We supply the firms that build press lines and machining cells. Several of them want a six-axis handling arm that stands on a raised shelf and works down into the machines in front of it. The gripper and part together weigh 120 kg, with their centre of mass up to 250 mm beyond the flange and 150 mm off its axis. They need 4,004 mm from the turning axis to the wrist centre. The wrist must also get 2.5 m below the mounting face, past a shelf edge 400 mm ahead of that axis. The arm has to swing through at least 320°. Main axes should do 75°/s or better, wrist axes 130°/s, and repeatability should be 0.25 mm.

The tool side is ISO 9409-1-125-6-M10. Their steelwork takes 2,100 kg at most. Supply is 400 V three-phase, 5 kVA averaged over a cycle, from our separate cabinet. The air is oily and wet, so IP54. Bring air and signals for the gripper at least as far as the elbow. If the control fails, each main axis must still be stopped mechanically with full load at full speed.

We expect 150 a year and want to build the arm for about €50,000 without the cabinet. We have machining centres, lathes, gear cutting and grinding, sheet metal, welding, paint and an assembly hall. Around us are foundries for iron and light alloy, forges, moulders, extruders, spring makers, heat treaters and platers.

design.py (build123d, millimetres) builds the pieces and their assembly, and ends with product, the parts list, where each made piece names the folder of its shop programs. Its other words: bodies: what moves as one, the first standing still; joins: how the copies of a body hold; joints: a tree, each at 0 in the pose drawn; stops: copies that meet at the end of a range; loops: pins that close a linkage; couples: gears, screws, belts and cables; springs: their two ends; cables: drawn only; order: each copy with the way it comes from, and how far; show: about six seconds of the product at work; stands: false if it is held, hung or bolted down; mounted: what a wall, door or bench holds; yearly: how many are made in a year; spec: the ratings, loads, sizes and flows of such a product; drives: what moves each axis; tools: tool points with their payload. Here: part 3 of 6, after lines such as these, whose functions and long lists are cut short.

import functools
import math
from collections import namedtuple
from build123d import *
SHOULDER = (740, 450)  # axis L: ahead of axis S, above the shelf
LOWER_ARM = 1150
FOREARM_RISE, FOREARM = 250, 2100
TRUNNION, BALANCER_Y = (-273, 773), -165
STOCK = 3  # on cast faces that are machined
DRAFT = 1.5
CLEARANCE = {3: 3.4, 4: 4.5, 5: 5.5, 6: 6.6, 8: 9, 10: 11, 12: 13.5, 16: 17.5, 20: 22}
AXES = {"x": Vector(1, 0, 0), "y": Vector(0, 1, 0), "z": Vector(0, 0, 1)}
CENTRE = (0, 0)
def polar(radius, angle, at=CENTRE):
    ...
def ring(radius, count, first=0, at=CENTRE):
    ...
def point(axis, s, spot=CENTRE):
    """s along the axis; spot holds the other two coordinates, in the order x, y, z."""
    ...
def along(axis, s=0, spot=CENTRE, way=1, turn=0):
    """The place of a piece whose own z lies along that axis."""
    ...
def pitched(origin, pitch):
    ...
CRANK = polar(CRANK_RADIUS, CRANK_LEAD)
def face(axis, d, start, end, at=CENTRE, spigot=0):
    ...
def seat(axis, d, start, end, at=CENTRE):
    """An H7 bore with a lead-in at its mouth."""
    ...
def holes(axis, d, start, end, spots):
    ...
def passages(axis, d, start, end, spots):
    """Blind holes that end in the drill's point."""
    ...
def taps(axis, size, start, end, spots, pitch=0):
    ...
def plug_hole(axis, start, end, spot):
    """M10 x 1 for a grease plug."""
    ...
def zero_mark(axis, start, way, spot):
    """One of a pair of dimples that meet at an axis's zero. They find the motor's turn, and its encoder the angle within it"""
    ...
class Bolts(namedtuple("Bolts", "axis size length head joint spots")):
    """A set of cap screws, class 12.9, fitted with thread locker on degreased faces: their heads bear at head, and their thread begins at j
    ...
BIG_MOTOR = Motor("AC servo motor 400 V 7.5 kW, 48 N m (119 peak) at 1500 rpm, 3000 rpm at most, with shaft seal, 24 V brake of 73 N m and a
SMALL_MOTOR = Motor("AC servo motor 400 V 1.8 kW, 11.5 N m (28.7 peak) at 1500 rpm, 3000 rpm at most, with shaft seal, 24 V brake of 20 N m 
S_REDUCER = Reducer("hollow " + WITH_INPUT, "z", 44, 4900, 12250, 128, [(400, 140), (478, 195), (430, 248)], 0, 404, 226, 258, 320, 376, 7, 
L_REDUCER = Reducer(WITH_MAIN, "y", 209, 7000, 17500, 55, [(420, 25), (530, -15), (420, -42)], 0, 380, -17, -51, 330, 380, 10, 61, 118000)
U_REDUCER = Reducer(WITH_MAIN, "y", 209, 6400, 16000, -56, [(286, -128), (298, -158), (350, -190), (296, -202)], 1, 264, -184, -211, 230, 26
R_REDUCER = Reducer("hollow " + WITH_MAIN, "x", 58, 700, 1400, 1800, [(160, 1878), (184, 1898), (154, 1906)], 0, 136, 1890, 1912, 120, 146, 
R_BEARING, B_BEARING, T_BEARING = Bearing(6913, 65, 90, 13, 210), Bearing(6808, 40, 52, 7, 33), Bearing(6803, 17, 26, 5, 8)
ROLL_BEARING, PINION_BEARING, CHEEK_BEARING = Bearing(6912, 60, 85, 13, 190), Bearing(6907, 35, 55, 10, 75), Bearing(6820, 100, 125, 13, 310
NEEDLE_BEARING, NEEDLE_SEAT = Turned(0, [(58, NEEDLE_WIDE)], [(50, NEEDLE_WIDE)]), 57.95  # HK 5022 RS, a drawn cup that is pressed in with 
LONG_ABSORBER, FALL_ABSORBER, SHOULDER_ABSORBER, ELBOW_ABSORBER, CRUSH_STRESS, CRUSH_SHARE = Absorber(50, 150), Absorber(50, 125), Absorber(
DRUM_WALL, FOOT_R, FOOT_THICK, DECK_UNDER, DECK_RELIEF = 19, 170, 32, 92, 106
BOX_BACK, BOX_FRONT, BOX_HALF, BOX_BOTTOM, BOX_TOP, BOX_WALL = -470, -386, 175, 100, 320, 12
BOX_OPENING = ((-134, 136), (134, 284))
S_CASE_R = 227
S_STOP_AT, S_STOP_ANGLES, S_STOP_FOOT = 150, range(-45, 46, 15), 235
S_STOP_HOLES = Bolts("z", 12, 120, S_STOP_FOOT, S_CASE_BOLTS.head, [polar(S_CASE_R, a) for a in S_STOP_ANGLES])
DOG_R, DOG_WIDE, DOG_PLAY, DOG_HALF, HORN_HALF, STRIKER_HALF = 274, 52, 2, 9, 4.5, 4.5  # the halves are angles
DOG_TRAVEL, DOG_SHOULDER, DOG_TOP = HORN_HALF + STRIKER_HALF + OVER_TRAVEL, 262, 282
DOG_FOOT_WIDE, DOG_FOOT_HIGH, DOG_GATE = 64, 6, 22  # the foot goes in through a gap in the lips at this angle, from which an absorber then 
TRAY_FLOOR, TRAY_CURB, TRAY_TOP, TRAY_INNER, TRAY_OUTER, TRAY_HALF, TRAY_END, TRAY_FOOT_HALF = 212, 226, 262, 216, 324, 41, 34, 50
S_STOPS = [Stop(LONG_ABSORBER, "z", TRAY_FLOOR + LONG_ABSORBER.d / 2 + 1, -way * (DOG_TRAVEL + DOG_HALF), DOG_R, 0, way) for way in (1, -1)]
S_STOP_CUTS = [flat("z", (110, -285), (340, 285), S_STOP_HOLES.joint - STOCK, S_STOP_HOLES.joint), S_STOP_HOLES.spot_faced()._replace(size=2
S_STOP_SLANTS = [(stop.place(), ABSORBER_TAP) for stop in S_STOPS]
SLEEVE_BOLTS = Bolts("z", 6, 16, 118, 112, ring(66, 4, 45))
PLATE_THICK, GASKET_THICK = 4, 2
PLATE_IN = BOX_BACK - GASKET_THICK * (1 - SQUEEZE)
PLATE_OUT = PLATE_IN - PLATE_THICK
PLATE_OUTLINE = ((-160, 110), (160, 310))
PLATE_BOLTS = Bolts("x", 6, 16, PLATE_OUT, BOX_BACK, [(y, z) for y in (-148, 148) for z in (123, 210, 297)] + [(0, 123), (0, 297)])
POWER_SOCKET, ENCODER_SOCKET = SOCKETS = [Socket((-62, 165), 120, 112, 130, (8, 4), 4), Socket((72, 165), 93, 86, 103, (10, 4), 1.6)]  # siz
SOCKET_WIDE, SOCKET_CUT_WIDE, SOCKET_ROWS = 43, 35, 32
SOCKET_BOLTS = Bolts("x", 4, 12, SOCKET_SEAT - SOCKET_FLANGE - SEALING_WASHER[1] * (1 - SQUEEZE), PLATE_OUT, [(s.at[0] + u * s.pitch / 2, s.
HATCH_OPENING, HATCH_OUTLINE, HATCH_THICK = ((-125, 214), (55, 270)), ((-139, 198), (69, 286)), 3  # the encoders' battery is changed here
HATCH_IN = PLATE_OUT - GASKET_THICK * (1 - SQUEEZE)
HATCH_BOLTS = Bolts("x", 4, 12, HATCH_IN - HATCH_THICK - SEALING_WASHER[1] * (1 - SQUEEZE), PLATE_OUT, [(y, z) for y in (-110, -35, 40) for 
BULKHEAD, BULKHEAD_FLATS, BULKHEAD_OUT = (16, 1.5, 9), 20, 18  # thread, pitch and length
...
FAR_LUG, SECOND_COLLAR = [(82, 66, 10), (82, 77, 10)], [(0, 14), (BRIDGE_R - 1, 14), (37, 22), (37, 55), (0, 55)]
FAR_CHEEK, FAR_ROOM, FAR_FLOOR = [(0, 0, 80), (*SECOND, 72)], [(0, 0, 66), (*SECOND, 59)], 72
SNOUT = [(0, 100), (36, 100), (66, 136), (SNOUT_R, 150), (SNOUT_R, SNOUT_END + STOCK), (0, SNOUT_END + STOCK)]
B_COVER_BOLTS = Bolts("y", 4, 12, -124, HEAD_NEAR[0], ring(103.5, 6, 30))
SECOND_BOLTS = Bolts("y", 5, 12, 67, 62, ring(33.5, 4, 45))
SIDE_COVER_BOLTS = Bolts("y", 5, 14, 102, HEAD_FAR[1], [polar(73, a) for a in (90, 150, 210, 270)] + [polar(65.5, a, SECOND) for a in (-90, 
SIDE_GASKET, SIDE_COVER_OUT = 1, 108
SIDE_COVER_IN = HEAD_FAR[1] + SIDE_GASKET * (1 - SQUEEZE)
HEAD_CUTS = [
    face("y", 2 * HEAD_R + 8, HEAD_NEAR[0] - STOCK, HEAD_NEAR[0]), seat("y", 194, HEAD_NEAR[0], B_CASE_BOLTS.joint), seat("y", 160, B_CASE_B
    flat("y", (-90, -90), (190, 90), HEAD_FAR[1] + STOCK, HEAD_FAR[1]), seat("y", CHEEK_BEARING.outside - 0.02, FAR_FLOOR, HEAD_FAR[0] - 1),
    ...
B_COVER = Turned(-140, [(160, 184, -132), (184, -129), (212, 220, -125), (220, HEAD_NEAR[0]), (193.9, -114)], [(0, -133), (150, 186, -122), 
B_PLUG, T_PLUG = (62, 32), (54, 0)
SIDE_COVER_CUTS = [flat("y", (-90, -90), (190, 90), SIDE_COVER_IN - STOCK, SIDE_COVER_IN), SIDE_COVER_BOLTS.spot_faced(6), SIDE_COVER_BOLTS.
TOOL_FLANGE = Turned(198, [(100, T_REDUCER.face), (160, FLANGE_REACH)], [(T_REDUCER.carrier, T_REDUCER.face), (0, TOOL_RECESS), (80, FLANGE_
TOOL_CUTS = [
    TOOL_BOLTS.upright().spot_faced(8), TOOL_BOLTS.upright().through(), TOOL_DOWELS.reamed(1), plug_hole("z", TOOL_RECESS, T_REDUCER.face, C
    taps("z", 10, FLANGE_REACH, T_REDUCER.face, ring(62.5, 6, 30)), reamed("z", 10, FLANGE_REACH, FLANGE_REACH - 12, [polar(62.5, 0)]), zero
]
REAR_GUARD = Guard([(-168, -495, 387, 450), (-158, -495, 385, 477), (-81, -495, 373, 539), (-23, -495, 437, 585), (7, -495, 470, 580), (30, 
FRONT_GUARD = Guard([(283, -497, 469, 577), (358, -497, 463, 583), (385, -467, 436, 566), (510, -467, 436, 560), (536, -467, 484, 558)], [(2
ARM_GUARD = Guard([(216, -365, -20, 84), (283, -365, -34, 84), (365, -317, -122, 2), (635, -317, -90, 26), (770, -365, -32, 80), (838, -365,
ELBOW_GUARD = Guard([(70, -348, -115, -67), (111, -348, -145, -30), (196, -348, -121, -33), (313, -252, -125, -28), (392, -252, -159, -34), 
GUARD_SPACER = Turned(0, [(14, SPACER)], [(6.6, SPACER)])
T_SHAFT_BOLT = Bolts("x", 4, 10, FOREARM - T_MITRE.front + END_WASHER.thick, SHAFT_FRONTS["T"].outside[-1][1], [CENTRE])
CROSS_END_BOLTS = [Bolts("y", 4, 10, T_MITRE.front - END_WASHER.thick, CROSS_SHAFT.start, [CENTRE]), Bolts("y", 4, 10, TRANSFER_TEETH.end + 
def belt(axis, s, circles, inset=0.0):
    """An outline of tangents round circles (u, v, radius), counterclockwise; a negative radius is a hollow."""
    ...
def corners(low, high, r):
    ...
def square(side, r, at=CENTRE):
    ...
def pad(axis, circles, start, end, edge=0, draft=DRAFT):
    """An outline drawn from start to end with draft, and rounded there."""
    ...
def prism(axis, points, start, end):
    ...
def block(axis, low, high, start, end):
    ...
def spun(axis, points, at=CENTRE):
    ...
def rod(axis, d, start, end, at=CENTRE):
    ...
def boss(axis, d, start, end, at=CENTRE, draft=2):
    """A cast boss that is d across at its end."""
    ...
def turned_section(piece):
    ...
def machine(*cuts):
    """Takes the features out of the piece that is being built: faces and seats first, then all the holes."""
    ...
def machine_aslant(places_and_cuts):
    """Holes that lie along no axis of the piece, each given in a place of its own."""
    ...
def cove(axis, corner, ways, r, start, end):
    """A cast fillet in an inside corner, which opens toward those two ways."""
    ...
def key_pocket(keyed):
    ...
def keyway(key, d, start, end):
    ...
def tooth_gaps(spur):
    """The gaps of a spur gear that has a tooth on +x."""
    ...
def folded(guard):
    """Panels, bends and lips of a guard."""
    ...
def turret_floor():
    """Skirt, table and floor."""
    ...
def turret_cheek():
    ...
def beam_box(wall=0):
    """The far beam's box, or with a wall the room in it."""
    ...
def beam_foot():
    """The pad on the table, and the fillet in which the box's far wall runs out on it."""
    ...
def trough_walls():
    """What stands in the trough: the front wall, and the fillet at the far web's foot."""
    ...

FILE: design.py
@functools.cache
def turret_skin():
    parting = TROUGH[1]
    (foot_y, foot_z), (top_y, top_z) = LEG_SLOPE
    with BuildPart() as skin:
        # the leg on the near side, which leans out to the beam
        add(pad("y", LEG, parting + 10, NEAR_WEB + 2, draft=0))
        add(prism("x", [(foot_y + 19.5, foot_z - 18.5), (top_y, top_z), (top_y, foot_z - 18.5)], -400, 400), mode=Mode.SUBTRACT)
        add(turret_floor())
        # the near beam with its rail, ledge, ribs and lugs
        add(pad("y", NEAR_BEAM, TROUGH[0] + 5, NEAR_WEB, draft=0))
        add(pad("y", corners((RAIL_BACK, DECK - RAIL_THICK), (RAIL_FRONT, DECK + STOCK), 6), TROUGH[0] + 5, NEAR_RAIL, draft=0))
        add(pad("y", corners(*LEDGE, 10), TROUGH[0] - 2, -432, edge=5))
        add(pad("y", ARM_PAD, TROUGH[0] - 2, SUPPORT_BOLTS.joint - STOCK))
        for x in REAR_RIBS:
            add(pad("y", corners((x - 10, REAR_RIB_LOW), (x + 10, DECK - 1), 9), TROUGH[0] - 2, REAR_RIB_OUT, edge=5, draft=1))
        add(pad("y", corners((REAR_RIBS[0] - 4, REAR_RIB_LOW + 2), (REAR_RIBS[1] + 4, REAR_RIB_LOW + 22), 9), TROUGH[0] - 2, REAR_RIB_OUT + 8, edge=5, draft=1))
        for x, z in BUFFERS:
            root, tip = corners((x - 100, z - 26), (min(x + 26, RAIL_FRONT + 20), z + 17), 12), corners((x - 17, z - 16), (x + 17, z + 15), 12)
            loft([Face(belt("y", TROUGH[0] - 2, root)), Face(belt("y", NEAR_RAIL - 8, root, 1)), Face(belt("y", BUFFER_OUT - STOCK, tip))], ruled=True)
        add([boss("y", 26, -330 if z < 440 else TROUGH[0] - 2, REAR_GUARD_BOLTS.joint - STOCK, (x, z)) for x, z in REAR_GUARD_BOLTS.spots])
        # the far web, from the yoke's post to the shoulder's cheek
        add(pad("y", FAR_POST, parting, FAR_WEB, draft=0))
        add(pad("y", FAR_BEAM, parting, FAR_WEB, draft=0))
        add(pad("y", corners((RAIL_BACK, DECK - RAIL_THICK), (POST_FRONT, DECK + STOCK), 6), parting, FAR_RAIL, draft=0))
        add([beam_box(), boss("y", 58, FAR_WEB + 20, BEAM_BOSS_OUT, *L_CLAMP_BOLTS[1].spots)])
        add(pad("z", [(LIFTING_EYES[1][0][0] + way * 40, FAR_RAIL - 40, 28) for way in (-1, 1)] + [(*LIFTING_EYES[1][0], 28)], DECK + STOCK, DECK - RAIL_THICK, edge=6, draft=0))
        add(pad("y", corners((-96, TABLE[0] + 5), (96, PEDESTAL_TOP - 5), 12), parting + 5, PEDESTAL_FAR, draft=0))
        add(pad("y", corners((-60, TABLE[0] + 1), (60, FLOOR + 8), 8), 250, TABLE_R + 1, draft=1))  # a foot to stand on while it is machined
        add(pad("z", corners((-90, PEDESTAL_BACK), (90, 258), 12), PEDESTAL_TOP - 20, PEDESTAL_TOP + STOCK, draft=0))
        add(turret_cheek())
        for way in (-1, 1):
            add(block("y", (SHOULDER[0] - 80, SHOULDER[1] + way * CHEEK_FLAT), (SHOULDER[0] + 80, SHOULDER[1] + way * (CHEEK_R + 5)), 0, 100), mode=Mode.SUBTRACT)
        add(pad("y", square(192, 22, SHOULDER), 100, L_MOTOR_FACE + STOCK))
        add(pad("y", corners(*CHEEK_LUG, 10), CHEEK[0] + 1, CHEEK[1] - 4, edge=5))
        add(pad("y", CHEEK_CORNER, CHEEK[0] + 1, CHEEK[1] - 9, edge=5))
        add(beam_foot())
        add(trough_walls())
        add(pad("z", sector(SKIRT_R - 12, STRIKER_R, STRIKER_HALF), TABLE[0] + 2, STRIKER_UNDER, draft=0).moved(Rot(0, 0, S_STOP_AT - 180)))
        low, high = (stop.edges(stop.absorber.long + 6, 6, SHOULDER) for stop in L_STOPS)
        add(pad("y", [*low[::-1], *high], parting + 5, L_BLOCK_OUT, draft=0))
    return skin.part


@functools.cache
def turret_cores():
    """The trough with the gear room under it, the cup of reducer L, and the far beam's box."""
    near, far = TROUGH
    (foot_y, foot_z), (top_y, top_z) = LEG_SLOPE
    with BuildPart() as trough:
        add(prism("y", [(-178, 300), (150, 300), (150, 350), (RAIL_FRONT + 30, 350), (RAIL_FRONT + 30, 720), (RAIL_BACK - 70, 720), (RAIL_BACK - 70, BACK_WALL[0][1]), *BACK_WALL], near, far))
        add(prism("x", [(foot_y + 30, foot_z - 7), (top_y + 30, top_z - 7), (top_y + 30, foot_z - 7)], -500, 165), mode=Mode.SUBTRACT)
        add([turret_floor(), beam_foot()[0], *trough_walls()], mode=Mode.SUBTRACT)
        add(pad("y", corners(*SLEEVE_ARCH, 30), far - 5, FAR_WEB + 2, draft=0))
        add(rod("x", 76, -260, -170, HARNESS_PORT))
        add(rod("y", LEAD_PORT_D, far - 5, FAR_WEB + 50, LEAD_PORT))
        recess = S_REDUCER.carrier / 2 - STOCK
        add(spun("z", [(0, 190), (recess, 190), (recess, S_REDUCER.face - STOCK), (GEAR_ROOM_R, S_REDUCER.face - STOCK), (GEAR_ROOM_R, GEAR_ROOM_TOP, 5), (58, GEAR_ROOM_TOP), (58, FLOOR + 30), (0, FLOOR + 30)]))
        add(pad("z", FLOOR_POCKET, S_REDUCER.face - 2 * STOCK, GEAR_ROOM_TOP + 8, edge=10))
        pilot = BIG_MOTOR.pilot / 2 - STOCK
        add(spun("z", [(0, 200), *PINION_ROOM, (pilot, 392), (pilot, PEDESTAL_TOP + 40), (0, PEDESTAL_TOP + 40)], S_MOTOR_AT))
    pilot = L_REDUCER.case[0][0] / 2 - STOCK
    cup = spun("y", [(0, -30), (pilot - 3, -30), (pilot, CHEEK[0] - STOCK), (pilot, 60), (186, 62), (170, 85, 10), (54, 85), (54, L_MOTOR_FACE + STOCK), (52, 170), (0, 170)], SHOULDER)
    with BuildPart() as box:
        add(beam_box(BEAM_WALL))
        add([turret_cheek(), boss("y", 24, BEAM_BOSS_OUT, BEAM_BOSS_OUT - 32, *L_CLAMP_BOLTS[1].spots), block("y", (0, 0), (SHOULDER[0], TABLE_PAD_TOP), 0, 300)], mode=Mode.SUBTRACT)
        add([boss("y", BEAM_HOLE_D, FAR_WEB + 20, BEAM_SLOPE[0][1] + 20, spot) for spot in BEAM_HOLES])
    return [trough.part, cup, box.part]


def make_turret():
    with BuildPart() as turret:
        add(turret_skin())
        add(turret_cores(), mode=Mode.SUBTRACT)
        machine(*TURRET_CUTS)
        machine_aslant(TURRET_SLANTS)
    return turret.part


@functools.cache
def support_skin():
    level, r = SHOULDER[1], SUPPORT_CORNER
    with BuildPart() as skin:
        loft([Face(belt("x", x, [(y0 + r, level - half + r + 1, r), (y1 - r, level - half + r, r), (y1 - r, level + half - r, r), (y0 + r, level + half - r - 1, r)])) for x, y0, y1, half in SUPPORT_ROWS])
        add(pad("y", SUPPORT_ROOT, SUPPORT_BOLTS.joint + STOCK, SUPPORT_ROOT_OUT, edge=8))
        add([pad("z", SUPPORT_RIB, *(level + way * z for z in SUPPORT_RIB_AT), draft=0) for way in (-1, 1)])
        add([boss("y", SUPPORT_HOLD_D, sum(SUPPORT_HOLD_FACES) / 2, y, spot) for y in SUPPORT_HOLD_FACES for spot in SUPPORT_HOLDS])
        near, far = SUPPORT_EYE
        add(spun("y", [(0, near - STOCK), (SUPPORT_EYE_R - 1, near - STOCK, 10), (SUPPORT_EYE_R + 0.5, far + STOCK), (0, far + STOCK)], SHOULDER))
        add([boss("y", 24 if b.joint > SUPPORT_ROOT_OUT else 16, b.joint + (60 if b.joint > SUPPORT_ROOT_OUT else 20), b.joint - STOCK, spot) for b in FRONT_GUARD_BOLTS for spot in b.spots])
    return skin.part


def support_core():
    return rod("y", 110, SUPPORT_EYE[0] - 45, SUPPORT_EYE[1] + 45, SHOULDER)


def make_support_arm():
    with BuildPart() as arm:
        add(support_skin())
        add(support_core(), mode=Mode.SUBTRACT)
        machine(*SUPPORT_CUTS)
    return arm.part


def arch(x, top, r, wall, bottom):
    """A section of the yoke, so far inside its skin."""
    half, lean, r = YOKE_HALF - wall, 2 if wall == YOKE_WALL else 6, r - wall
    left, right = (BALANCER_Y - half + lean + r, top - wall - r), (BALANCER_Y + half - lean - r, top - wall - r)
    on = lambda at, angle: point("x", x, polar(r, angle, at))
    feet = point("x", x, (BALANCER_Y - half, bottom)), point("x", x, (BALANCER_Y + half, bottom))
    return Wire([Edge.make_line(*feet), Edge.make_line(feet[1], on(right, 0)), Edge.make_three_point_arc(on(right, 0), on(right, 45), on(right, 90)), Edge.make_line(on(right, 90), on(left, 90)),
                 Edge.make_three_point_arc(on(left, 90), on(left, 135), on(left, 180)), Edge.make_line(on(left, 180), feet[0])])


def hood(wall, past, bottom):
    rows = [(YOKE_ROWS[0][0] - past, *YOKE_ROWS[0][1:]), *YOKE_ROWS[1:-1], (YOKE_ROWS[-1][0] + past, *YOKE_ROWS[-1][1:])]
    return Solid.make_loft([arch(*row, wall, bottom) for row in rows])


@functools.cache
def yoke_skin():
    with BuildPart() as skin:
        add(hood(0, 0, DECK - STOCK))
        add(Solid.make_loft([arch(x, *YOKE_ROWS[-1][1:], -out, DECK - STOCK) for x, out in YOKE_LIP], ruled=True))
        add(prism("y", YOKE_RAKE, BALANCER_Y - 2 * YOKE_HALF, BALANCER_Y + 2 * YOKE_HALF), mode=Mode.SUBTRACT)
        for low, high in YOKE_FEET:
            add(pad("z", corners(low, high, 12), DECK - STOCK, YOKE_BOLTS.head + STOCK, edge=4))
        x, z = TRUNNION
        for way in (-1, 1):
            inner = BALANCER_Y + way * (YOKE_HALF - 10)
            add(pad("y", [(x - YOKE_BOSS_R + 3, DECK + 6, 5), (x + YOKE_BOSS_R - 3, DECK + 6, 5), (x, z, YOKE_BOSS_R - 1)], inner, BALANCER_Y + way * (YOKE_BOSS_OUT + STOCK), draft=0))
        add(pad("y", YOKE_GUSSET, BALANCER_Y - YOKE_HALF + 10, -403, edge=6, draft=0))
        x, top = YOKE_LIP[-1][0], YOKE_ROWS[-1][1] + YOKE_LIP[-1][1]
        add(prism("y", [(x - 2 * YOKE_BEVEL, top + YOKE_BEVEL), (x + YOKE_BEVEL, top - 2 * YOKE_BEVEL), (x + YOKE_BEVEL, top + YOKE_BEVEL)], BALANCER_Y - YOKE_HALF, BALANCER_Y + YOKE_HALF), mode=Mode.SUBTRACT)
    return skin.part


@functools.cache
def yoke_core():
    with BuildPart() as core:
        add(hood(YOKE_WALL, 40, DECK - 50))
        add(prism("y", YOKE_NOTCH, BALANCER_Y + YOKE_HALF - 3 * YOKE_WALL, BALANCER_Y + YOKE_HALF + YOKE_WALL))
        x, z = TRUNNION
        add(pad("y", corners((x - 46, DECK - 20), (x + 46, z - 52), 12), BALANCER_Y - YOKE_HALF - 6, BALANCER_Y + YOKE_HALF + 6, draft=0))
        add(rod("y", 64, BALANCER_Y - YOKE_BOSS_OUT - STOCK, BALANCER_Y + YOKE_BOSS_OUT + STOCK, TRUNNION))
    return core.part


def make_yoke():
    with BuildPart() as yoke:
        add(yoke_skin())
        add(yoke_core(), mode=Mode.SUBTRACT)
        machine(*YOKE_CUTS)
    return yoke.part


@functools.cache
def shell_skin():
    front = SHELL_FRONT + STOCK
    with BuildPart() as skin:
        add(spun("x", [(0, SHELL_BACK), (SHELL_FLAT_R + 30, SHELL_BACK, 40), (SHELL_R, SHELL_BACK + SHELL_DOME - 35, 120), (SHELL_R, front - 52), (SHELL_RIM_R, front - 46), (SHELL_RIM_R, front), (0, front)]))
        add([boss("y", 2 * SHELL_BOSS_R, way * 150, way * (SHELL_BOSS_OUT + STOCK)) for way in (-1, 1)])
    return skin.part


def shell_core():
    inner, mouth, front = SHELL_R - SHELL_WALL, SHELL_MOUTH / 2 - STOCK, SHELL_FRONT + STOCK
    with BuildPart() as core:
        add(spun("x", [(0, SHELL_BACK - 90), (SHELL_EYE_R, SHELL_BACK - 90), (SHELL_EYE_R, SHELL_BACK + 18), (SHELL_FLAT_R - 6, SHELL_BACK + 18), (SHELL_FLAT_R + 24, SHELL_BACK + 11, 24), (inner, SHELL_BACK + SHELL_DOME - 32, 110),
                       (inner, front - 80), (mouth, front - 40), (mouth, front + 150), (0, front + 150)]))
        add([boss("y", NEEDLE_SEAT + 20, way * NEEDLE_FLOOR, way * SHELL_PAD) for way in (-1, 1)], mode=Mode.SUBTRACT)
    return core.part


def make_balancer_shell():
    with BuildPart() as shell:
        add(shell_skin())
        add(shell_core(), mode=Mode.SUBTRACT)
        machine(*SHELL_CUTS)
    return shell.part

def cap_skin():
    return spun("x", CAP_OUTLINE)


def cap_core():
    """The bore for the bush, and a room that keeps the walls even."""
    return spun("x", [(0, 560), (66, 560), (68, 640), (112, 650, 8), (108, 678, 8), (52, 686), (44, 655), (30, 655), (30, 790), (0, 790)])


def make_balancer_cap():
    with BuildPart() as cap:
        add(cap_skin())
        add(cap_core(), mode=Mode.SUBTRACT)
        machine(*CAP_CUTS)
    return cap.part


def disc_skin():
    return spun("x", DISC_OUTLINE)


def make_spring_disc():
    with BuildPart() as disc:
        add(disc_skin())
        machine(*DISC_CUTS)
    return disc.part


def arm_loft(rows, wall=0):
    """The lower arm's beam: widest at the parting, with facets toward the near face."""
    sections, r, far, (front, back) = [], ARM_CORNER, ARM_FAR_CORNER, ARM_FACETS
    for x, y0, y1, z0, z1 in rows:
        lean = (y1 - far - ARM_PARTING) * math.tan(math.radians(DRAFT))
        sections.append(belt("x", x, [(y0 + r, z0 + r + front, r), (ARM_PARTING, z0 + r, r), (y1 - far, z0 + far + lean, far), (y1 - far, z1 - far - lean, far), (ARM_PARTING, z1 - r, r), (y0 + r, z1 - r - back, r)], wall))
    return Solid.make_loft(sections)


def arm_channel(wall=0):
    """The harness's way into the elbow's pocket: it deepens from the beam's face to the pocket's floor."""
    return Solid.make_loft([belt("x", x, [(-324, z - r + 13, 16), (floor - 16, z - r + 16, 16), (floor - 16, z + r - 16, 16), (-324, z + r - 13, 16)], -wall) for x, z, r, floor in CHANNEL], ruled=True)


def stop_lugs():
    (front, back), r, top = L_STRIKERS, 4, STOP_LUG_OUT[1] + STOCK
    with BuildPart() as lugs:
        add(pad("y", [(*front.spot(-80, -r), r), front.edges(-r, r)[1], (*front.spot(12, -40), 14), (*polar(290, -44), 14), (*polar(230, -44), 14)], STOP_LUG_ROOT[0], STOP_LUG_OUT[0], draft=1))
        add(pad("y", [*back.edges(-r, r)[::-1], (*back.spot(-24, -150), 12), (*back.spot(14, -150), 12)], STOP_LUG_ROOT[1], top, draft=1))
        add(prism("x", [(top, back.face - 48), (top, -100), (HUB[1] - 5, -100)], 200, 400), mode=Mode.SUBTRACT)
        add(boss("y", 2 * STOP_LUG_CLEAR, top + 1, HUB[1] + STOCK), mode=Mode.SUBTRACT)
    return lugs.part


@functools.cache
def arm_skin():
    (near, far), (head_near, head_far) = HUB, ELBOW_HEAD
    with BuildPart() as skin:
        add(arm_loft(ARM_ROWS))
        add(spun("y", [(0, head_far - 1), (ELBOW_RELIEF_R, head_far - 1, RELIEF_FILLET), (ELBOW_RELIEF_R + 4, -100), (0, -100)], ELBOW), mode=Mode.SUBTRACT)
        add(spun("y", [(0, head_near), (ELBOW_R - 2, head_near, 16), (ELBOW_R, ARM_PARTING), (ELBOW_R - 0.6, head_far + STOCK), (0, head_far + STOCK)], ELBOW))
        add(spun("y", [(0, POCKET_FLOOR - 14), (42, POCKET_FLOOR - 14, 5), (45, POCKET_FLOOR), (POCKET_R - 4, POCKET_FLOOR, 5), (POCKET_R + 4, head_near - 5), (0, head_near - 5)], ELBOW), mode=Mode.SUBTRACT)
        add(arm_channel().cut(rod("y", 100, -400, -200, ELBOW)), mode=Mode.SUBTRACT)
        add(spun("y", [(0, near), (HUB_R - 1, near, 24), (HUB_R + 1, ARM_PARTING), (HUB_R - 3, far + STOCK), (0, far + STOCK)]))
        add(spun("y", [(0, LUG[0]), (LUG_R, LUG[0], 4), (LUG_R + 1, ARM_PARTING), (LUG_R - 3, LUG[1], 12), (0, LUG[1])], CRANK))
        add(stop_lugs())
        add(pad("y", corners((LOWER_ARM - ELBOW_RELIEF_R - 16, -U_BLOCK_HALF), (LOWER_ARM - ELBOW_RING_R - 3, U_BLOCK_HALF), 3), head_far - 6, U_BLOCK_OUT, draft=0))
        add(pad("y", HUB_LUG, ROD_SLOT[1] - 5, -60, edge=5))
        add(boss("y", 82, near + 5, SUPPORT_BEARING_AT - STOCK + 1))
        add(spun("y", [(0, ARM_EAR_OUT), (24, ARM_EAR_OUT, 6), (25, ARM_PARTING), (24, ARM_EAR_BACK, 6), (0, ARM_EAR_BACK)], ARM_EAR))
        add(pad("y", [(ARM_BOSS[0] - 15, ARM_BOSS[1], 20), (ARM_BOSS[0] + 15, ARM_BOSS[1], 20)], -270, ARM_BOSS_OUT, edge=5))
        add([boss("y", 26, ARM_PARTING, b.joint - STOCK, spot) for b in ARM_GUARD_BOLTS for spot in b.spots])
    return skin.part


@functools.cache
def rod_sweep():
    """Where the balancer's rod passes between the hub's cheeks over the shoulder's whole range."""
    first, last = ROD_SWING
    return [polar(76, first - 90, CRANK), polar(330, first, polar(76, first - 90, CRANK)), (100, 330), (-300, 300), (-300, -290), polar(480, last, polar(34, last + 90, CRANK)), polar(34, last + 90, polar(60, last, CRANK))]


def rod_slot():
    """Its front end cuts the hub's rim, and is filleted into both cheeks."""
    front = pitched(point("y", 0, rod_sweep()[0]), ROD_SWING[0])
    return prism("y", rod_sweep(), *ROD_SLOT).cut(*(front * cove("x", (y, 0), (way, 1), SLOT_FILLET, -10, 120) for y, way in zip(ROD_SLOT, (1, -1))))


def slot_end():
    """The place of the rod slot's round end; z runs out through the hub's rim."""
    return Plane(point("y", BALANCER_Y, polar(34, ROD_SWING[1] + 90, CRANK)), x_dir=AXES["y"], z_dir=point("y", 0, polar(1, ROD_SWING[1]))).location


@functools.cache
def arm_core():
    with BuildPart() as core:
        add(arm_loft(ARM_ROWS[1:], ARM_WALL))
        add(arm_channel(ARM_WALL), mode=Mode.SUBTRACT)
        add([rod("y", 2 * (ELBOW_RELIEF_R + ARM_WALL), -100, ELBOW_HEAD[1] - ARM_WALL - 4, ELBOW), rod("y", 2 * (ELBOW_R + ARM_WALL), -320, -100, ELBOW)], mode=Mode.SUBTRACT)
        add(boss("y", 2 * HUB_ROOM_R - 10, 0, HUB_ROOM[1], draft=10), mode=Mode.SUBTRACT)
        add(spun("y", [(0, HUB_ROOM[0]), (HUB_ROOM_R, HUB_ROOM[0], 10), (HUB_ROOM_R, HUB_ROOM[1], 10), (0, HUB_ROOM[1])]))
        add(pad("y", LUG_ROOT, -270, -60, draft=0), mode=Mode.SUBTRACT)
        add(block("y", (LOWER_ARM - ELBOW_RELIEF_R - ARM_WALL - 1, -U_BLOCK_HALF), (LOWER_ARM, U_BLOCK_HALF), -300, -100), mode=Mode.SUBTRACT)
        add([rod("y", GUARD_PAD_D, -300, GUARD_PAD_IN, spot) for spot in ARM_GUARD_BOLTS[1].spots], mode=Mode.SUBTRACT)
        add([rod_slot(), rod("y", 50 - 2 * STOCK, HUB[0] - 30, ROD_SLOT[0] + 1, CRANK), rod("y", 44 - 2 * STOCK, ROD_SLOT[1] - 1, -102, CRANK)])
        add(slot_end() * rod("z", ROD_SLOT[1] - ROD_SLOT[0] - 1, 330, 470))
        for angle in HUB_WINDOWS:
            with BuildSketch(Plane.XZ.offset(-HUB_ROOM[0] - 20)):
                SlotArc(Edge.make_three_point_arc(*((*polar(WINDOW_R, angle + way * WINDOW_SPAN / 2), 0) for way in (-1, 0, 1))), WINDOW_WIDE)
            extrude(amount=90)
        add([rod("y", 44, -170, -20, spot) for spot in CORE_HOLES])
    return core.part


def make_lower_arm():
    with BuildPart() as arm:
        add(arm_skin())
        add(arm_core(), mode=Mode.SUBTRACT)
        machine(*ARM_CUTS)
        machine_aslant(ARM_SLANTS)
    return arm.part


def elbow_cup():
    near, far = ELBOW_RING
    return spun("y", [(0, near - STOCK), (ELBOW_RING_R - 1.2, near - STOCK), (ELBOW_RING_R, ELBOW_WEB[1] - 13), (ELBOW_RING_R - 1, far + 4, 6), (161, far + 16, 10), (159, U_CUP[0] - 14, 12), (134, U_CUP[1], 12), (0, U_CUP[1])])


def elbow_lug(stop):
    """It stands on the ring, and reaches over the rim of the reducer's case."""
    half, r = stop.absorber.d / 2, 6
    outline = [(*stop.spot(out, -ahead), r) for out, ahead in ((-half - 30, r), (half - r, r), (half - r - 20, U_LUG_THICK), (-half - 46, U_LUG_FOOT), (-half - 70, U_LUG_FOOT - 24))]
    return pad("y", outline[::stop.way], *U_LUG[::-1], edge=3, draft=1).cut(boss("y", 2 * ELBOW_RING_R + 4, U_LUG[0] - 1, ELBOW_RING[0] - STOCK), rod("y", 2 * ELBOW_RING_R - 20, *U_LUG))


def floor_rib():
    (x, z, _), (foot, y), (wide, narrow) = ELBOW_FLOOR[0], FLOOR_RIB_FOOT, FLOOR_RIB_THICK
    rib = pad("y", [(foot, 0, wide / 2), (math.hypot(x, z), 0, narrow / 2)], ELBOW_WEB[1] - 13, y + FLOOR_RIB_SWEEP, draft=1)
    hollow = rod("z", 2 * FLOOR_RIB_SWEEP, -wide, wide, (foot, y + FLOOR_RIB_SWEEP))
    return pitched((0, 0, 0), math.degrees(math.atan2(z, x))) * rib.cut(hollow)


def cup_pads():
    """The seats of the harness's last grip and of the clamp behind it."""
    x, y = CUP_HOOP_AT
    return [pad("y", [(x - 38, 125, 8), (x + 38, 150, 8), (x + 38, CUP_PAD_TOP - 8, 8), (x - 38, CUP_PAD_TOP - 8, 8)], ELBOW_RING[1] - 3, y + 16, edge=3, draft=0),
            pad("y", corners((CUP_RIB_OUT, -20), (CUP_RIB_OUT + 30, 20), 5), ELBOW_RING[1] - 3, U_CLAMP_BOLT.spots[0][0] + 28, edge=3, draft=0)]


@functools.cache
def elbow_skin():
    near = ELBOW_RING[0]
    with BuildPart() as skin:
        add(elbow_cup())
        add(pad("y", square(190, 22), U_CUP[1] - 14, U_MOTOR_FACE + STOCK))
        add(pad("y", ELBOW_SIDE, *ELBOW_WEB[::-1], edge=6, draft=0))
        add(pad("y", corners(*WEB_PAD, 8), ELBOW_WEB[1] - 13, WEB_PAD_OUT, edge=3))
        add(pad("y", ELBOW_FLOOR, ELBOW_WEB[1] - 13, ELBOW_FLOOR_OUT, edge=8, draft=1))
        add(floor_rib())
        add([boss("y", 18, ELBOW_FLOOR_OUT - 30, ELBOW_FLOOR_OUT + STOCK, spot, draft=1) for spot in USER_BOLTS.spots])
        add(pad("y", ELBOW_GUSSET, ELBOW_WEB[1] - 13, GUSSET_OUT, edge=6).cut(boss("y", 2 * ELBOW_RING_R + 12, GUSSET_OUT - 5, near - STOCK)))
        add([elbow_lug(stop) for stop in U_STRIKERS])
        add(cup_pads())
        add(pad("x", CRADLE, CRADLE_FACE[1] + STOCK, CRADLE_FACE[0], draft=0))
    return skin.part


@functools.cache
def elbow_cores():
    """The cradle in which the gear case lies, and the cup of reducer U."""
    (near_y, low_z, r), (mid_y, floor_z, _), (far_y, *_) = GEAR_CASE[:3]
    cradle = [(y, z + FOREARM_RISE, r + 4) for y, z in ((near_y, low_z), (mid_y, floor_z), (far_y, floor_z), (far_y, 100), (near_y, 100))]
    pilot, back = U_REDUCER.case[1][0] / 2 - STOCK, U_REDUCER.start + 5
    cup = spun("y", [(0, -210), (pilot - 3, -210), (pilot, ELBOW_RING[0] - STOCK), (pilot, back), (132, back + 2), (120, U_CUP[0], 8), (54, U_CUP[0]), (54, U_MOTOR_FACE + STOCK), (52, U_MOTOR_FACE + 45), (0, U_MOTOR_FACE + 45)])
    return [pad("x", cradle, 20, 380, draft=0).cut(elbow_cup()), cup]


def make_elbow_housing():
    with BuildPart() as housing:
        add(elbow_skin())
        add(elbow_cores(), mode=Mode.SUBTRACT)
        machine(*ELBOW_CUTS)
    return housing.part


@functools.cache
def gear_case_skin():
    parting = CRADLE_FACE[1] - STOCK
    flange = [(y, z - FOREARM_RISE, r) for y, z, r in CRADLE]
    flange[4:4] = [(95, 106, 32), (-5, 106, 32)]
    with BuildPart() as skin:
        add(pad("x", [(y, z, r + 2) for y, z, r in GEAR_CASE], parting, MOTOR_PLATE[1] - STOCK, draft=1))
        add(pad("x", flange, parting, CASE_BOLTS.head + STOCK, edge=5))
        add(spun("x", [(0, 350), (NOSE_R + 22, 350), (NOSE_R, 380, 10), (NOSE_R - 0.5, NOSE_FACE + STOCK), (0, NOSE_FACE + STOCK)]))
        add(pad("x", CASE_LUG, parting, 376, edge=5))
        add([pad("x", [(y, z, r + LUG_RIB_HIGH) for y, z, r in CASE_LUG], *rib, edge=2) for rib in LUG_RIBS])
        add(pad("x", [(y, z, r - GEAR_CASE_WALL + 4) for y, z, r in GEAR_CASE], MOTOR_PLATE[1] - 5, GEAR_ROOM_END, edge=4, draft=1), mode=Mode.SUBTRACT)
        add(spun("x", [(0, 310), (42.5, 310), (42, parting), (43, NOSE_FACE + 5), (0, NOSE_FACE + 5)]), mode=Mode.SUBTRACT)
    return skin.part


def make_gear_case():
    with BuildPart() as case:
        add(gear_case_skin())
        machine(*GEAR_CASE_CUTS)
    return case.part


@functools.cache
def wrist_skin():
    back, front = WRIST_FLANGE
    with BuildPart() as skin:
        add(spun("x", [(0, back - STOCK), (WRIST_FLANGE_R, back - STOCK), (WRIST_FLANGE_R, front + 6, 3), (NECK_R + 2, front + 6, 2), (NECK_R, -110), (NECK_R, -20), (0, -20)]))
        add(rod("y", 2 * BARREL_R, -BARREL_HALF - STOCK, BARREL_HALF + STOCK))
    return skin.part


@functools.cache
def wrist_core():
    with BuildPart() as core:
        add(spun("x", [(0, -235), (35, -235), (35, -154), (NECK_ROOM_R, -146), (NECK_ROOM_R, -20), (0, -20)]))
        add(spun("y", [(0, -90), (BARREL_ROOM_R + 1, -90), (BARREL_ROOM_R + 1, 30, 4), (CARTRIDGE_SEAT / 2 - STOCK, 30), (CARTRIDGE_SEAT / 2 - STOCK, 90), (0, 90)]))
    return core.part


def make_wrist_body():
    with BuildPart() as body:
        add(wrist_skin())
        add(wrist_core(), mode=Mode.SUBTRACT)
        machine(*WRIST_CUTS)
    return body.part


@functools.cache
def head_skin():
    near, far = HEAD_NEAR, HEAD_FAR
    with BuildPart() as skin:
        add(spun("y", [(0, near[0] - STOCK), (HEAD_R, near[0] - STOCK), (HEAD_R, near[1], 6), (0, near[1])]))
        add(pad("y", ZERO_LUG, near[0] + 40, near[0] + 4, edge=3))
        add(pad("y", NEAR_CHEEK, near[1] - 1, NEAR_CHEEK_OUT, edge=10, draft=0))
        add([pad("y", FAR_LUG, far[0] + 12, far[1] - 10, edge=3), spun("y", SECOND_COLLAR, SECOND)])
        add(pad("y", FAR_CHEEK, far[0], far[1] + STOCK, draft=0))
        add(pad("y", [(*SECOND, BRIDGE_R), (150, -40, 30), (150, 40, 30)], near[1] - 5, far[0] + 5, draft=0))
        add(spun("x", SNOUT))
    return skin.part


@functools.cache
def head_cores():
    near, far = HEAD_NEAR, HEAD_FAR
    with BuildPart() as core:
        add(pad("y", FAR_ROOM, FAR_FLOOR, far[1] + 40, draft=0))
        add(rod("y", CHEEK_BEARING.outside - 2 * STOCK, far[0] - 10, 75))
        add(spun("y", [(0, near[0] - 40), (94, near[0] - 40), (94, -93), (77, -93), (77, near[1] + 10), (0, near[1] + 10)]))
        add(spun("y", [(0, -25), (CARTRIDGE_SEAT / 2 - STOCK, -25, 8), (CARTRIDGE_SEAT / 2 - STOCK, 75), (0, 75)], SECOND))
        add(spun("x", [(0, SECOND[0]), (23, SECOND[0]), (29, 122), (29, 145), (52, 145), (52, 175), (64.5, 175), (64.5, SNOUT_END + 40), (0, SNOUT_END + 40)]))
    return core.part


def make_wrist_head():
    with BuildPart() as head:
        add(head_skin())
        add(head_cores(), mode=Mode.SUBTRACT)
        machine(*HEAD_CUTS)
    return head.part


def eye_skin():
    with BuildPart() as skin:
        add(spun("y", [(0, -EYE_WIDE / 2 - STOCK), (EYE_R - 13, -EYE_WIDE / 2 - STOCK), (EYE_R - 11, 2 - EYE_WIDE / 2), (EYE_R - 1, 2 - EYE_WIDE / 2, 4), (EYE_R, 0), (EYE_R - 1, EYE_WIDE / 2 - 2, 4),
                       (EYE_R - 11, EYE_WIDE / 2 - 2), (EYE_R - 13, EYE_WIDE / 2 + STOCK), (0, EYE_WIDE / 2 + STOCK)]))
        add(spun("x", [(0, -EYE_NECK - STOCK), (EYE_NECK_D / 2, -EYE_NECK - STOCK), (EYE_NECK_D / 2, -72), (24, -56), (24, 10 - EYE_R), (0, 10 - EYE_R)]))
    return skin.part


def eye_core():
    return rod("y", 58 - 2 * STOCK, -EYE_WIDE, EYE_WIDE)


def make_rod_eye():
    with BuildPart() as eye:
        add(eye_skin())
        add(eye_core(), mode=Mode.SUBTRACT)
        machine(*EYE_CUTS)
    return eye.part


def motor_plate_skin():
    back, front = MOTOR_PLATE
    with BuildPart() as skin:
        add(pad("x", GEAR_CASE, front + STOCK, back - STOCK))
        add([boss("x", SMALL_MOTOR.pilot - 2 * STOCK - 2, back - STOCK - 1, front + STOCK + 1, at) for at in WRIST_MOTORS.values()], mode=Mode.SUBTRACT)
    return skin.part


def make_motor_plate():
    with BuildPart() as plate:
        add(motor_plate_skin())
        machine(*MOTOR_PLATE_CUTS)
    return plate.part


def sector(inner, outer, half, r=4):
    """The circles round a piece of a ring, so many degrees each side of +x."""
    corner = lambda radius, way: (*polar(radius, way * (half - math.degrees(math.asin(r / radius)))), r)
    near, far = inner + r + 0.2, outer - r + 0.2
    return [corner(near, -1), corner(far, -1), (*CENTRE, outer), corner(far, 1), corner(near, 1), (*CENTRE, -inner)]


def s_stop_skin():
    """x runs out from axis S."""
    under, r = S_STOP_HOLES.joint - STOCK, 10
    foot = sector(TRAY_INNER, DOG_R - DOG_WIDE / 2 + DOG_PLAY, TRAY_FOOT_HALF, r)
    low, high = ([(*stop.spot(out, behind), r) for out, behind in ((-40, 127), (-40, stop.absorber.long + TRAY_END - r), (32, stop.absorber.long + TRAY_END - r), (32, 127))] for stop in S_STOPS)
    with BuildPart() as skin:
        add(pad("z", [foot[0], *low[1:3], (*CENTRE, TRAY_OUTER), *high[2:0:-1], *foot[4:]], under, TRAY_CURB))
        add([pad("z", outline, under, S_STOP_FOOT + STOCK) for outline in (foot, [foot[0], *low[1::-1], (*polar(S_CASE_R + r, -TRAY_HALF), r)], [foot[4], (*polar(S_CASE_R + r, TRAY_HALF), r), *high[:2]])])
        add([pad("z", [(u, v, r - 0.5) for u, v, r in anvil], under, TRAY_TOP) for anvil in (low, high[::-1])])
    return skin.part


def s_stop_core():
    """The dog's track, and the beds of the two absorbers."""
    half, top = LONG_ABSORBER.d / 2 + 3, TRAY_TOP + 30
    groove = [DOG_R + way * (DOG_FOOT_WIDE / 2 + DOG_PLAY) for way in (-1, 1)]
    with BuildPart() as core:
        add(pad("z", sector(DOG_R - DOG_WIDE / 2 - DOG_PLAY, DOG_R + DOG_WIDE / 2 + DOG_PLAY, TRAY_HALF), TRAY_FLOOR, top, draft=0))
        add(pad("z", sector(*groove, TRAY_HALF - 2), TRAY_FLOOR, TRAY_FLOOR + DOG_FOOT_HIGH + DOG_PLAY, draft=0))
        add(pad("z", sector(groove[0] - 0.5, groove[1] + 0.5, HORN_HALF + 1), TRAY_FLOOR, top, draft=0).moved(Rot(0, 0, DOG_GATE)))
        add([prism("z", [stop.spot(out, behind) for out, behind in ((-half, 20), (half, 20), (half, stop.absorber.long), (-half, stop.absorber.long))], TRAY_FLOOR, top) for stop in S_STOPS])
    return core.part


def make_s_stop():
    with BuildPart() as stop:
        add(s_stop_skin())
        add(s_stop_core(), mode=Mode.SUBTRACT)
        machine(*S_STOP_CUTS)
        machine_aslant(S_STOP_SLANTS)
    return stop.part


def make_stop_dog():
    inner, outer = DOG_R - DOG_WIDE / 2, DOG_R + DOG_WIDE / 2
    with BuildPart() as dog:
        add(pad("z", sector(DOG_R - DOG_FOOT_WIDE / 2, DOG_R + DOG_FOOT_WIDE / 2, HORN_HALF), TRAY_FLOOR, TRAY_FLOOR + DOG_FOOT_HIGH))
        add(pad("z", sector(inner, outer, DOG_HALF), TRAY_FLOOR, DOG_SHOULDER))
        add(pad("z", sector(inner + 2, outer - 2, HORN_HALF), DOG_SHOULDER, DOG_TOP, edge=2))
    return dog.part


def side_cover_skin():
    return pad("y", FAR_CHEEK, SIDE_COVER_IN - STOCK, SIDE_COVER_OUT, edge=1.5)


def make_side_cover():
    with BuildPart() as cover:
        add(side_cover_skin())
        machine(*SIDE_COVER_CUTS)
    return cover.part


# ---------------------------------------------------------------- turned pieces
def turned(piece, *cuts, keys=()):
    with BuildPart() as part:
        revolve(turned_section(piece), Axis.Z)
        machine(*cuts)
        for keyed in keys:
            add(key_pocket(keyed), mode=Mode.SUBTRACT)
    return part.part


def gear(blank, teeth, key=None, *cuts):
    with BuildPart() as part:
        revolve(turned_section(blank), Axis.Z)
        add(tooth_gaps(teeth), mode=Mode.SUBTRACT)
        if key:
            add(keyway(key, round(blank.inside[0][0]), blank.start, blank.outside[-1][1]), mode=Mode.SUBTRACT)
        machine(*cuts)
    return part.part


def tube(d, wall, start, end):
    with BuildPart() as part:
        with BuildSketch(Plane.XY.offset(start)):
            Circle(d / 2)
            Circle(d / 2 - wall, mode=Mode.SUBTRACT)
        extrude(amount=end - start)
    return part.part


def between(back, front):
    """From one welded end's shoulder to the next one's."""
    return back.outside[-2][-1], front.outside[0][-1]


SLEEVE_CUTS = [SLEEVE_BOLTS.through()]
CENTRE_GEAR_CUTS = [CENTRE_GEAR_BOLTS.through()]
SUPPORT_COVER_CUTS = [SUPPORT_COVER_BOLTS.upright().through()]
TRUNNION_PIN_CUTS = [TRUNNION_BOLTS[1]._replace(head=YOKE_BOSS_OUT + 10, joint=YOKE_BOSS_OUT).at((-TRUNNION[0], -TRUNNION[1])).upright().through(), plug_hole("z", YOKE_BOSS_OUT + 16, YOKE_BOSS_OUT + 4, CENTRE)]
GUIDE_BUSH_CUTS = [BUSH_BOLTS.upright().through(), holes("x", 4, 33, 26, [BUSH_PLUG[::-1]])]
GUIDE_FLANGE_CUTS = [GUIDE_BOLTS.upright().spot_faced(9), GUIDE_BOLTS.upright().through()]
GUIDE_END_CUTS = [seat("z", round(REAR_BUSH.outside[0][0]), GUIDE_END.start, GUIDE_END.outside[-1][1] + 1), holes("z", 6, GUIDE_END.start, GUIDE_END.outside[-2][1], [(0, 60)])]  # the small hole is a vent
CRANK_PIN_CUTS = [CRANK_BOLTS.upright().through(), plug_hole("z", CRANK_PIN_SHAPE.start, CRANK_PIN_SHAPE.start + 12, CENTRE),
                  passages("z", GREASE_WAY, CRANK_PIN_SHAPE.start, BALANCER_Y + 0.5, [CENTRE]), passages("x", 4, 25, 0, [(0, BALANCER_Y)])]
ROOT_SLEEVE_CUTS = [ROOT_BOLTS.upright().through()]
REAR_COLLAR_CUTS = [face("z", 184, COLLAR_FACE + WELD_STOCK, COLLAR_FACE), seat("z", R_BEARING.outside, COLLAR_FACE, MIDDLE_BEARINGS_AT["R"] - SHAFT_FLOAT), COLLAR_BOLTS.upright().tapped(),
                    holes("z", CLEARANCE[8], COLLAR_FACE, COLLAR_BACK_BOLTS.head, COLLAR_BACK_BOLTS.spots)]
FRONT_COLLAR_CUTS = [COLLAR_BOLTS.upright().through(), COLLAR_BACK_BOLTS.upright().tapped()]
ROLL_HOUSING_CUTS = [face("z", 190, ROLL_FACE + WELD_STOCK, ROLL_FACE), seat("z", R_REDUCER.case[0][0], ROLL_FACE, R_REDUCER.start - 2), seat("z", ROLL_BEARING.outside, ROLL_BORE_END, ROLL_HOUSING.inside[0][1]),
                     R_CASE_BOLTS.upright().tapped(), zero_mark("y", ROLL_R, -1, (0, ROLL_FACE - 10)),
                     plug_hole("y", ROLL_R, ROLL_R - 12, ROLL_PLUG[::-1]), passages("y", GREASE_WAY - 1, ROLL_R, ROLL_ROOM_D / 2 - 1, [ROLL_PLUG[::-1]])]
PINION_CARTRIDGE_CUTS = [CARTRIDGE_BOLTS.upright().through(), holes("z", 6, CARTRIDGE_BOLTS.head, CARTRIDGE_BOLTS.joint, R_WAYS)]
T_FRONT_CUTS = [T_SHAFT_BOLT.upright().tapped()]
CROSS_CARTRIDGE_CUTS = [CROSS_BOLTS.upright().spot_faced(12), CROSS_BOLTS.upright().through()]
SECOND_CARTRIDGE_CUTS = [SECOND_BOLTS.upright().through()]
CROSS_SHAFT_CUTS = [bolt.upright().tapped() for bolt in CROSS_END_BOLTS]
B_COVER_CUTS = [B_COVER_BOLTS.upright().spot_faced(5), B_COVER_BOLTS.upright().through(), plug_hole("z", B_COVER.start, B_COVER.inside[0][1], (B_PLUG[0], -B_PLUG[1]))]

def make_cable_sleeve():
    return turned(CABLE_SLEEVE, *SLEEVE_CUTS)


def make_centre_gear():
    return gear(CENTRE_GEAR, CENTRE_GEAR_TEETH, None, *CENTRE_GEAR_CUTS)


def make_s_pinion():
    return gear(S_PINION, S_PINION_TEETH, BIG_MOTOR.key)


def make_support_cover():
    return turned(SUPPORT_COVER, *SUPPORT_COVER_CUTS)


@functools.cache
def make_trunnion_pin():
    return turned(TRUNNION_PIN, *TRUNNION_PIN_CUTS)


def make_guide_bush():
    return turned(GUIDE_BUSH, *GUIDE_BUSH_CUTS)


def make_guide_flange():
    return turned(GUIDE_FLANGE, *GUIDE_FLANGE_CUTS)


def make_guide_end():
    return turned(GUIDE_END, *GUIDE_END_CUTS)


GUIDE_TUBE = (GUIDE_TUBE_D, GUIDE_WALL, GUIDE_END.outside[1][1], GUIDE_FLANGE.outside[0][1])


def make_guide_tube():
    return tube(*GUIDE_TUBE)


def make_crank_pin():
    return turned(CRANK_PIN_SHAPE, *CRANK_PIN_CUTS)


def make_balancer_rod():
    with BuildPart() as bar:
        add(rod("x", ROD_D, ROD_BACK, ROD_FRONT))
        machine(*ROD_CUTS)
    return bar.part


def coil(spring):
    return tube(spring.outer, spring.wire, 0, spring.front - spring.back)


def make_outer_spring():
    return coil(OUTER_SPRING)


def make_inner_spring():
    return coil(INNER_SPRING)


def make_r_pinion():
    return gear(PINIONS["R"], PINION_TEETH_OF["R"], SMALL_MOTOR.key)


def make_b_pinion():
    return gear(PINIONS["B"], PINION_TEETH_OF["B"], SMALL_MOTOR.key)


def make_t_pinion():
    return gear(PINIONS["T"], PINION_TEETH_OF["T"], SMALL_MOTOR.key)


def make_r_wheel():
    return gear(WHEELS["R"], WHEEL_TEETH_OF["R"], R_KEY)


def make_b_wheel():
    return gear(WHEELS["B"], WHEEL_TEETH_OF["B"], B_KEY)


def make_t_wheel():
    return gear(WHEELS["T"], WHEEL_TEETH_OF["T"], T_KEY)


def make_r_shaft_rear():
    return turned(SHAFT_REARS["R"], keys=[WHEEL_KEYS["R"]])


def make_b_shaft_rear():
    return turned(SHAFT_REARS["B"], keys=[WHEEL_KEYS["B"]])


def make_t_shaft_rear():
    return turned(SHAFT_REARS["T"], keys=[WHEEL_KEYS["T"]])


def make_r_shaft_middle():
    return turned(SHAFT_MIDDLES["R"])


def make_b_shaft_middle():
    return turned(SHAFT_MIDDLES["B"])


def make_t_shaft_middle():
    return turned(SHAFT_MIDDLES["T"])


def make_r_shaft_front():
    return turned(SHAFT_FRONTS["R"], keys=[FRONT_KEYS["R"]])


def make_b_shaft_front():
    return turned(SHAFT_FRONTS["B"], keys=[FRONT_KEYS["B"]])


def make_t_shaft_front():
    return turned(SHAFT_FRONTS["T"], *T_FRONT_CUTS, keys=[FRONT_KEYS["T"]])


REAR_TUBES = {k: (*size, *between(SHAFT_REARS[k], SHAFT_MIDDLES[k])) for k, size in SHAFT_TUBES.items()}
FRONT_TUBES = {k: (*size, *between(SHAFT_MIDDLES[k], SHAFT_FRONTS[k])) for k, size in SHAFT_TUBES.items()}
FOREARM_TUBES = [(TUBE_D, REAR_WALL, *between(ROOT_TUBE, REAR_COLLAR)), (TUBE_D, FRONT_WALL, *between(FRONT_COLLAR, ROLL_HOUSING))]


def make_r_rear_tube():
    return tube(*REAR_TUBES["R"])


def make_b_rear_tube():
    return tube(*REAR_TUBES["B"])


def make_t_rear_tube():
    return tube(*REAR_TUBES["T"])


def make_r_front_tube():
    return tube(*FRONT_TUBES["R"])


def make_b_front_tube():
    return tube(*FRONT_TUBES["B"])


def make_t_front_tube():
    return tube(*FRONT_TUBES["T"])


def make_forearm_rear_tube():
    return tube(*FOREARM_TUBES[0])


def make_forearm_front_tube():
    return tube(*FOREARM_TUBES[1])


def make_root_sleeve():
    return turned(ROOT_SLEEVE, *ROOT_SLEEVE_CUTS)


def make_root_tube():
    return turned(ROOT_TUBE)


def make_rear_collar():
    return turned(REAR_COLLAR, *REAR_COLLAR_CUTS)


def make_front_collar():
    return turned(FRONT_COLLAR, *FRONT_COLLAR_CUTS)


def make_roll_housing():
    return turned(ROLL_HOUSING, *ROLL_HOUSING_CUTS)


def make_pinion_cartridge():
    return turned(PINION_CARTRIDGE, *PINION_CARTRIDGE_CUTS)


def make_needle_spacer():
    return turned(NEEDLE_SPACER)


def make_cross_cartridge():
    return turned(CROSS_CARTRIDGE, *CROSS_CARTRIDGE_CUTS)


def make_second_cartridge():
    return turned(SECOND_CARTRIDGE, *SECOND_CARTRIDGE_CUTS)


@functools.cache
def make_cross_shaft():
    return turned(CROSS_SHAFT, *CROSS_SHAFT_CUTS, keys=CROSS_KEYS)


@functools.cache
def make_transfer_gear():
    return gear(TRANSFER_GEAR, TRANSFER_TEETH, SMALL_KEY)


def make_wrist_cover():
    return turned(B_COVER, *B_COVER_CUTS)


def make_tool_flange():
    return turned(TOOL_FLANGE, *TOOL_CUTS)


@functools.cache
def make_guard_spacer():
    return turned(GUARD_SPACER)


# ---------------------------------------------------------------- sheet pieces
def washer(size):
    return tube(size.outside, (size.outside - size.bore) / 2, 0, size.thick)


@functools.cache
def make_big_washer():
    return washer(BIG_WASHER)


@functools.cache
def make_small_washer():
    return washer(SMALL_WASHER)


def make_mitre_washer():
    return washer(MITRE_WASHER)


@functools.cache
def make_end_washer():
    return washer(END_WASHER)


def saddle_bolts(guard):
    return [Bolts("y", 4, 8, y - GUARD_THICK / 2, y + GUARD_THICK / 2, ring(SADDLE_PITCH / 2, 2, slope + 90, (x, z))) for x, y, z, slope in guard.saddles]


def saddle_places(guard, frame):
    return [frame * along("y", y + GUARD_THICK / 2, (x, z), 1, -slope) for x, y, z, slope in guard.saddles]


def guard_holes(guard):
    return [holes("y", GUARD_HOLE if b in guard.bolts else CLEARANCE[b.size], b.head, b.head + GUARD_THICK, b.spots) for b in guard.bolts + guard.stays + saddle_bolts(guard)]


def sheet_guard(guard):
    with BuildPart() as part:
        add(folded(guard))
        machine(*guard_holes(guard))
    return part.part


def make_rear_guard():
    return sheet_guard(REAR_GUARD)


def make_front_guard():
    return sheet_guard(FRONT_GUARD)


def make_arm_guard():
    return sheet_guard(ARM_GUARD)


def make_elbow_guard():
    return sheet_guard(ELBOW_GUARD)


def centred(size, at=CENTRE):
    return (at[0] - size[0] / 2, at[1] - size[1] / 2), (at[0] + size[0] / 2, at[1] + size[1] / 2)


PLATE_TAPS = [SOCKET_BOLTS.tapped(PLATE_IN), HATCH_BOLTS.tapped(PLATE_IN), taps("x", BULKHEAD[0], PLATE_OUT, PLATE_IN, list(BASE_PORTS.values()), BULKHEAD[1])]
USER_TAPS = [taps("y", BULKHEAD[0], USER_BOLTS.head, USER_BOLTS.joint, list(USER_PORTS.values()), BULKHEAD[1])]


def make_connector_plate():
    with BuildPart() as plate:
        add(pad("x", corners(*PLATE_OUTLINE, 10), PLATE_OUT, PLATE_IN, draft=0))
        add([pad("x", corners(*opening, 3), PLATE_OUT, PLATE_IN, draft=0) for opening in (HATCH_OPENING, *(centred((s.cut_out, SOCKET_CUT_WIDE), s.at) for s in SOCKETS))], mode=Mode.SUBTRACT)
        machine(PLATE_BOLTS.through(), *PLATE_TAPS)
    return plate.part


def make_battery_hatch():
    with BuildPart() as hatch:
        add(pad("x", corners(*HATCH_OUTLINE, 8), HATCH_IN - HATCH_THICK, HATCH_IN, draft=0))
        machine(HATCH_BOLTS.through())
    return hatch.part


def make_hatch_gasket():
    with BuildPart() as gasket:
        add(pad("x", corners(*HATCH_OUTLINE, 8), PLATE_OUT - GASKET_THICK, PLATE_OUT, draft=0))
        add(pad("x", corners(*HATCH_OPENING, 3), PLATE_OUT - GASKET_THICK, PLATE_OUT, draft=0), mode=Mode.SUBTRACT)
        machine(HATCH_BOLTS.through())
    return gasket.part


def make_user_plate():
    with BuildPart() as plate:
        add(pad("y", USER_PLATE, USER_BOLTS.joint, USER_BOLTS.head, draft=0))
        machine(USER_BOLTS.through(), *USER_TAPS)
    return plate.part


def make_plate_gasket():
    with BuildPart() as gasket:
        add(pad("x", corners(*PLATE_OUTLINE, 10), BOX_BACK - GASKET_THICK, BOX_BACK, draft=0))
        add(pad("x", corners(*BOX_OPENING, 12), BOX_BACK - GASKET_THICK, BOX_BACK, draft=0), mode=Mode.SUBTRACT)
        machine(PLATE_BOLTS.through())
    return gasket.part


def make_bottom_cover():
    with BuildPart() as cover:
        add(rod("z", BOTTOM_COVER_D, BOTTOM_BOLTS.head, BOTTOM_BOLTS.head + BOTTOM_COVER_THICK))
        machine(BOTTOM_BOLTS.through())
    return cover.part


def make_bottom_gasket():
    with BuildPart() as gasket:
        add(tube(BOTTOM_COVER_D, BOTTOM_COVER_D / 2 - FOOT_R, FOOT_RECESS - GASKET_THICK, FOOT_RECESS))
        machine(BOTTOM_BOLTS.through())
    return gasket.part


def make_shell_cover():
    with BuildPart() as cover:
        add(rod("x", SHELL_COVER_D, SHELL_COVER_BOLTS.head, SHELL_BACK))
        machine(SHELL_COVER_BOLTS.through())
    return cover.part


def make_side_gasket():
    with BuildPart() as gasket:
        add(pad("y", FAR_CHEEK, HEAD_FAR[1], HEAD_FAR[1] + SIDE_GASKET, draft=0))
        add(pad("y", FAR_ROOM, HEAD_FAR[1], HEAD_FAR[1] + SIDE_GASKET, draft=0), mode=Mode.SUBTRACT)
        machine(SIDE_COVER_BOLTS.through())
    return gasket.part


def make_battery_board():
    with BuildPart() as board:
        with BuildSketch():
            Rectangle(*BOARD_SIZE)
            with Locations(*BOARD_HOLES):
                Circle(BOARD_HOLE / 2, mode=Mode.SUBTRACT)
        extrude(amount=BOARD_THICK)
    return board.part


# ---------------------------------------------------------------- bought motors: z = 0 is the flange's face, and the shaft points to +z
END_SHIELD, ENCODER_STUB, ENCODER_PLUG = 6, 12, 18


def motor_bearings_at(motor):
    return [-END_SHIELD - motor.bearing[1], END_SHIELD - motor.stator]


def power_plug(motor):
    """Where the lead leaves the power plug, toward -z."""
    return Vector(motor.body / 2 + motor.plug / 2 + 3, 0, -motor.stator - 30)


def encoder_plug(motor):
    return Vector(motor.encoder_d / 2 + ENCODER_PLUG / 2 + 1, 0, -motor.encoder - 12)
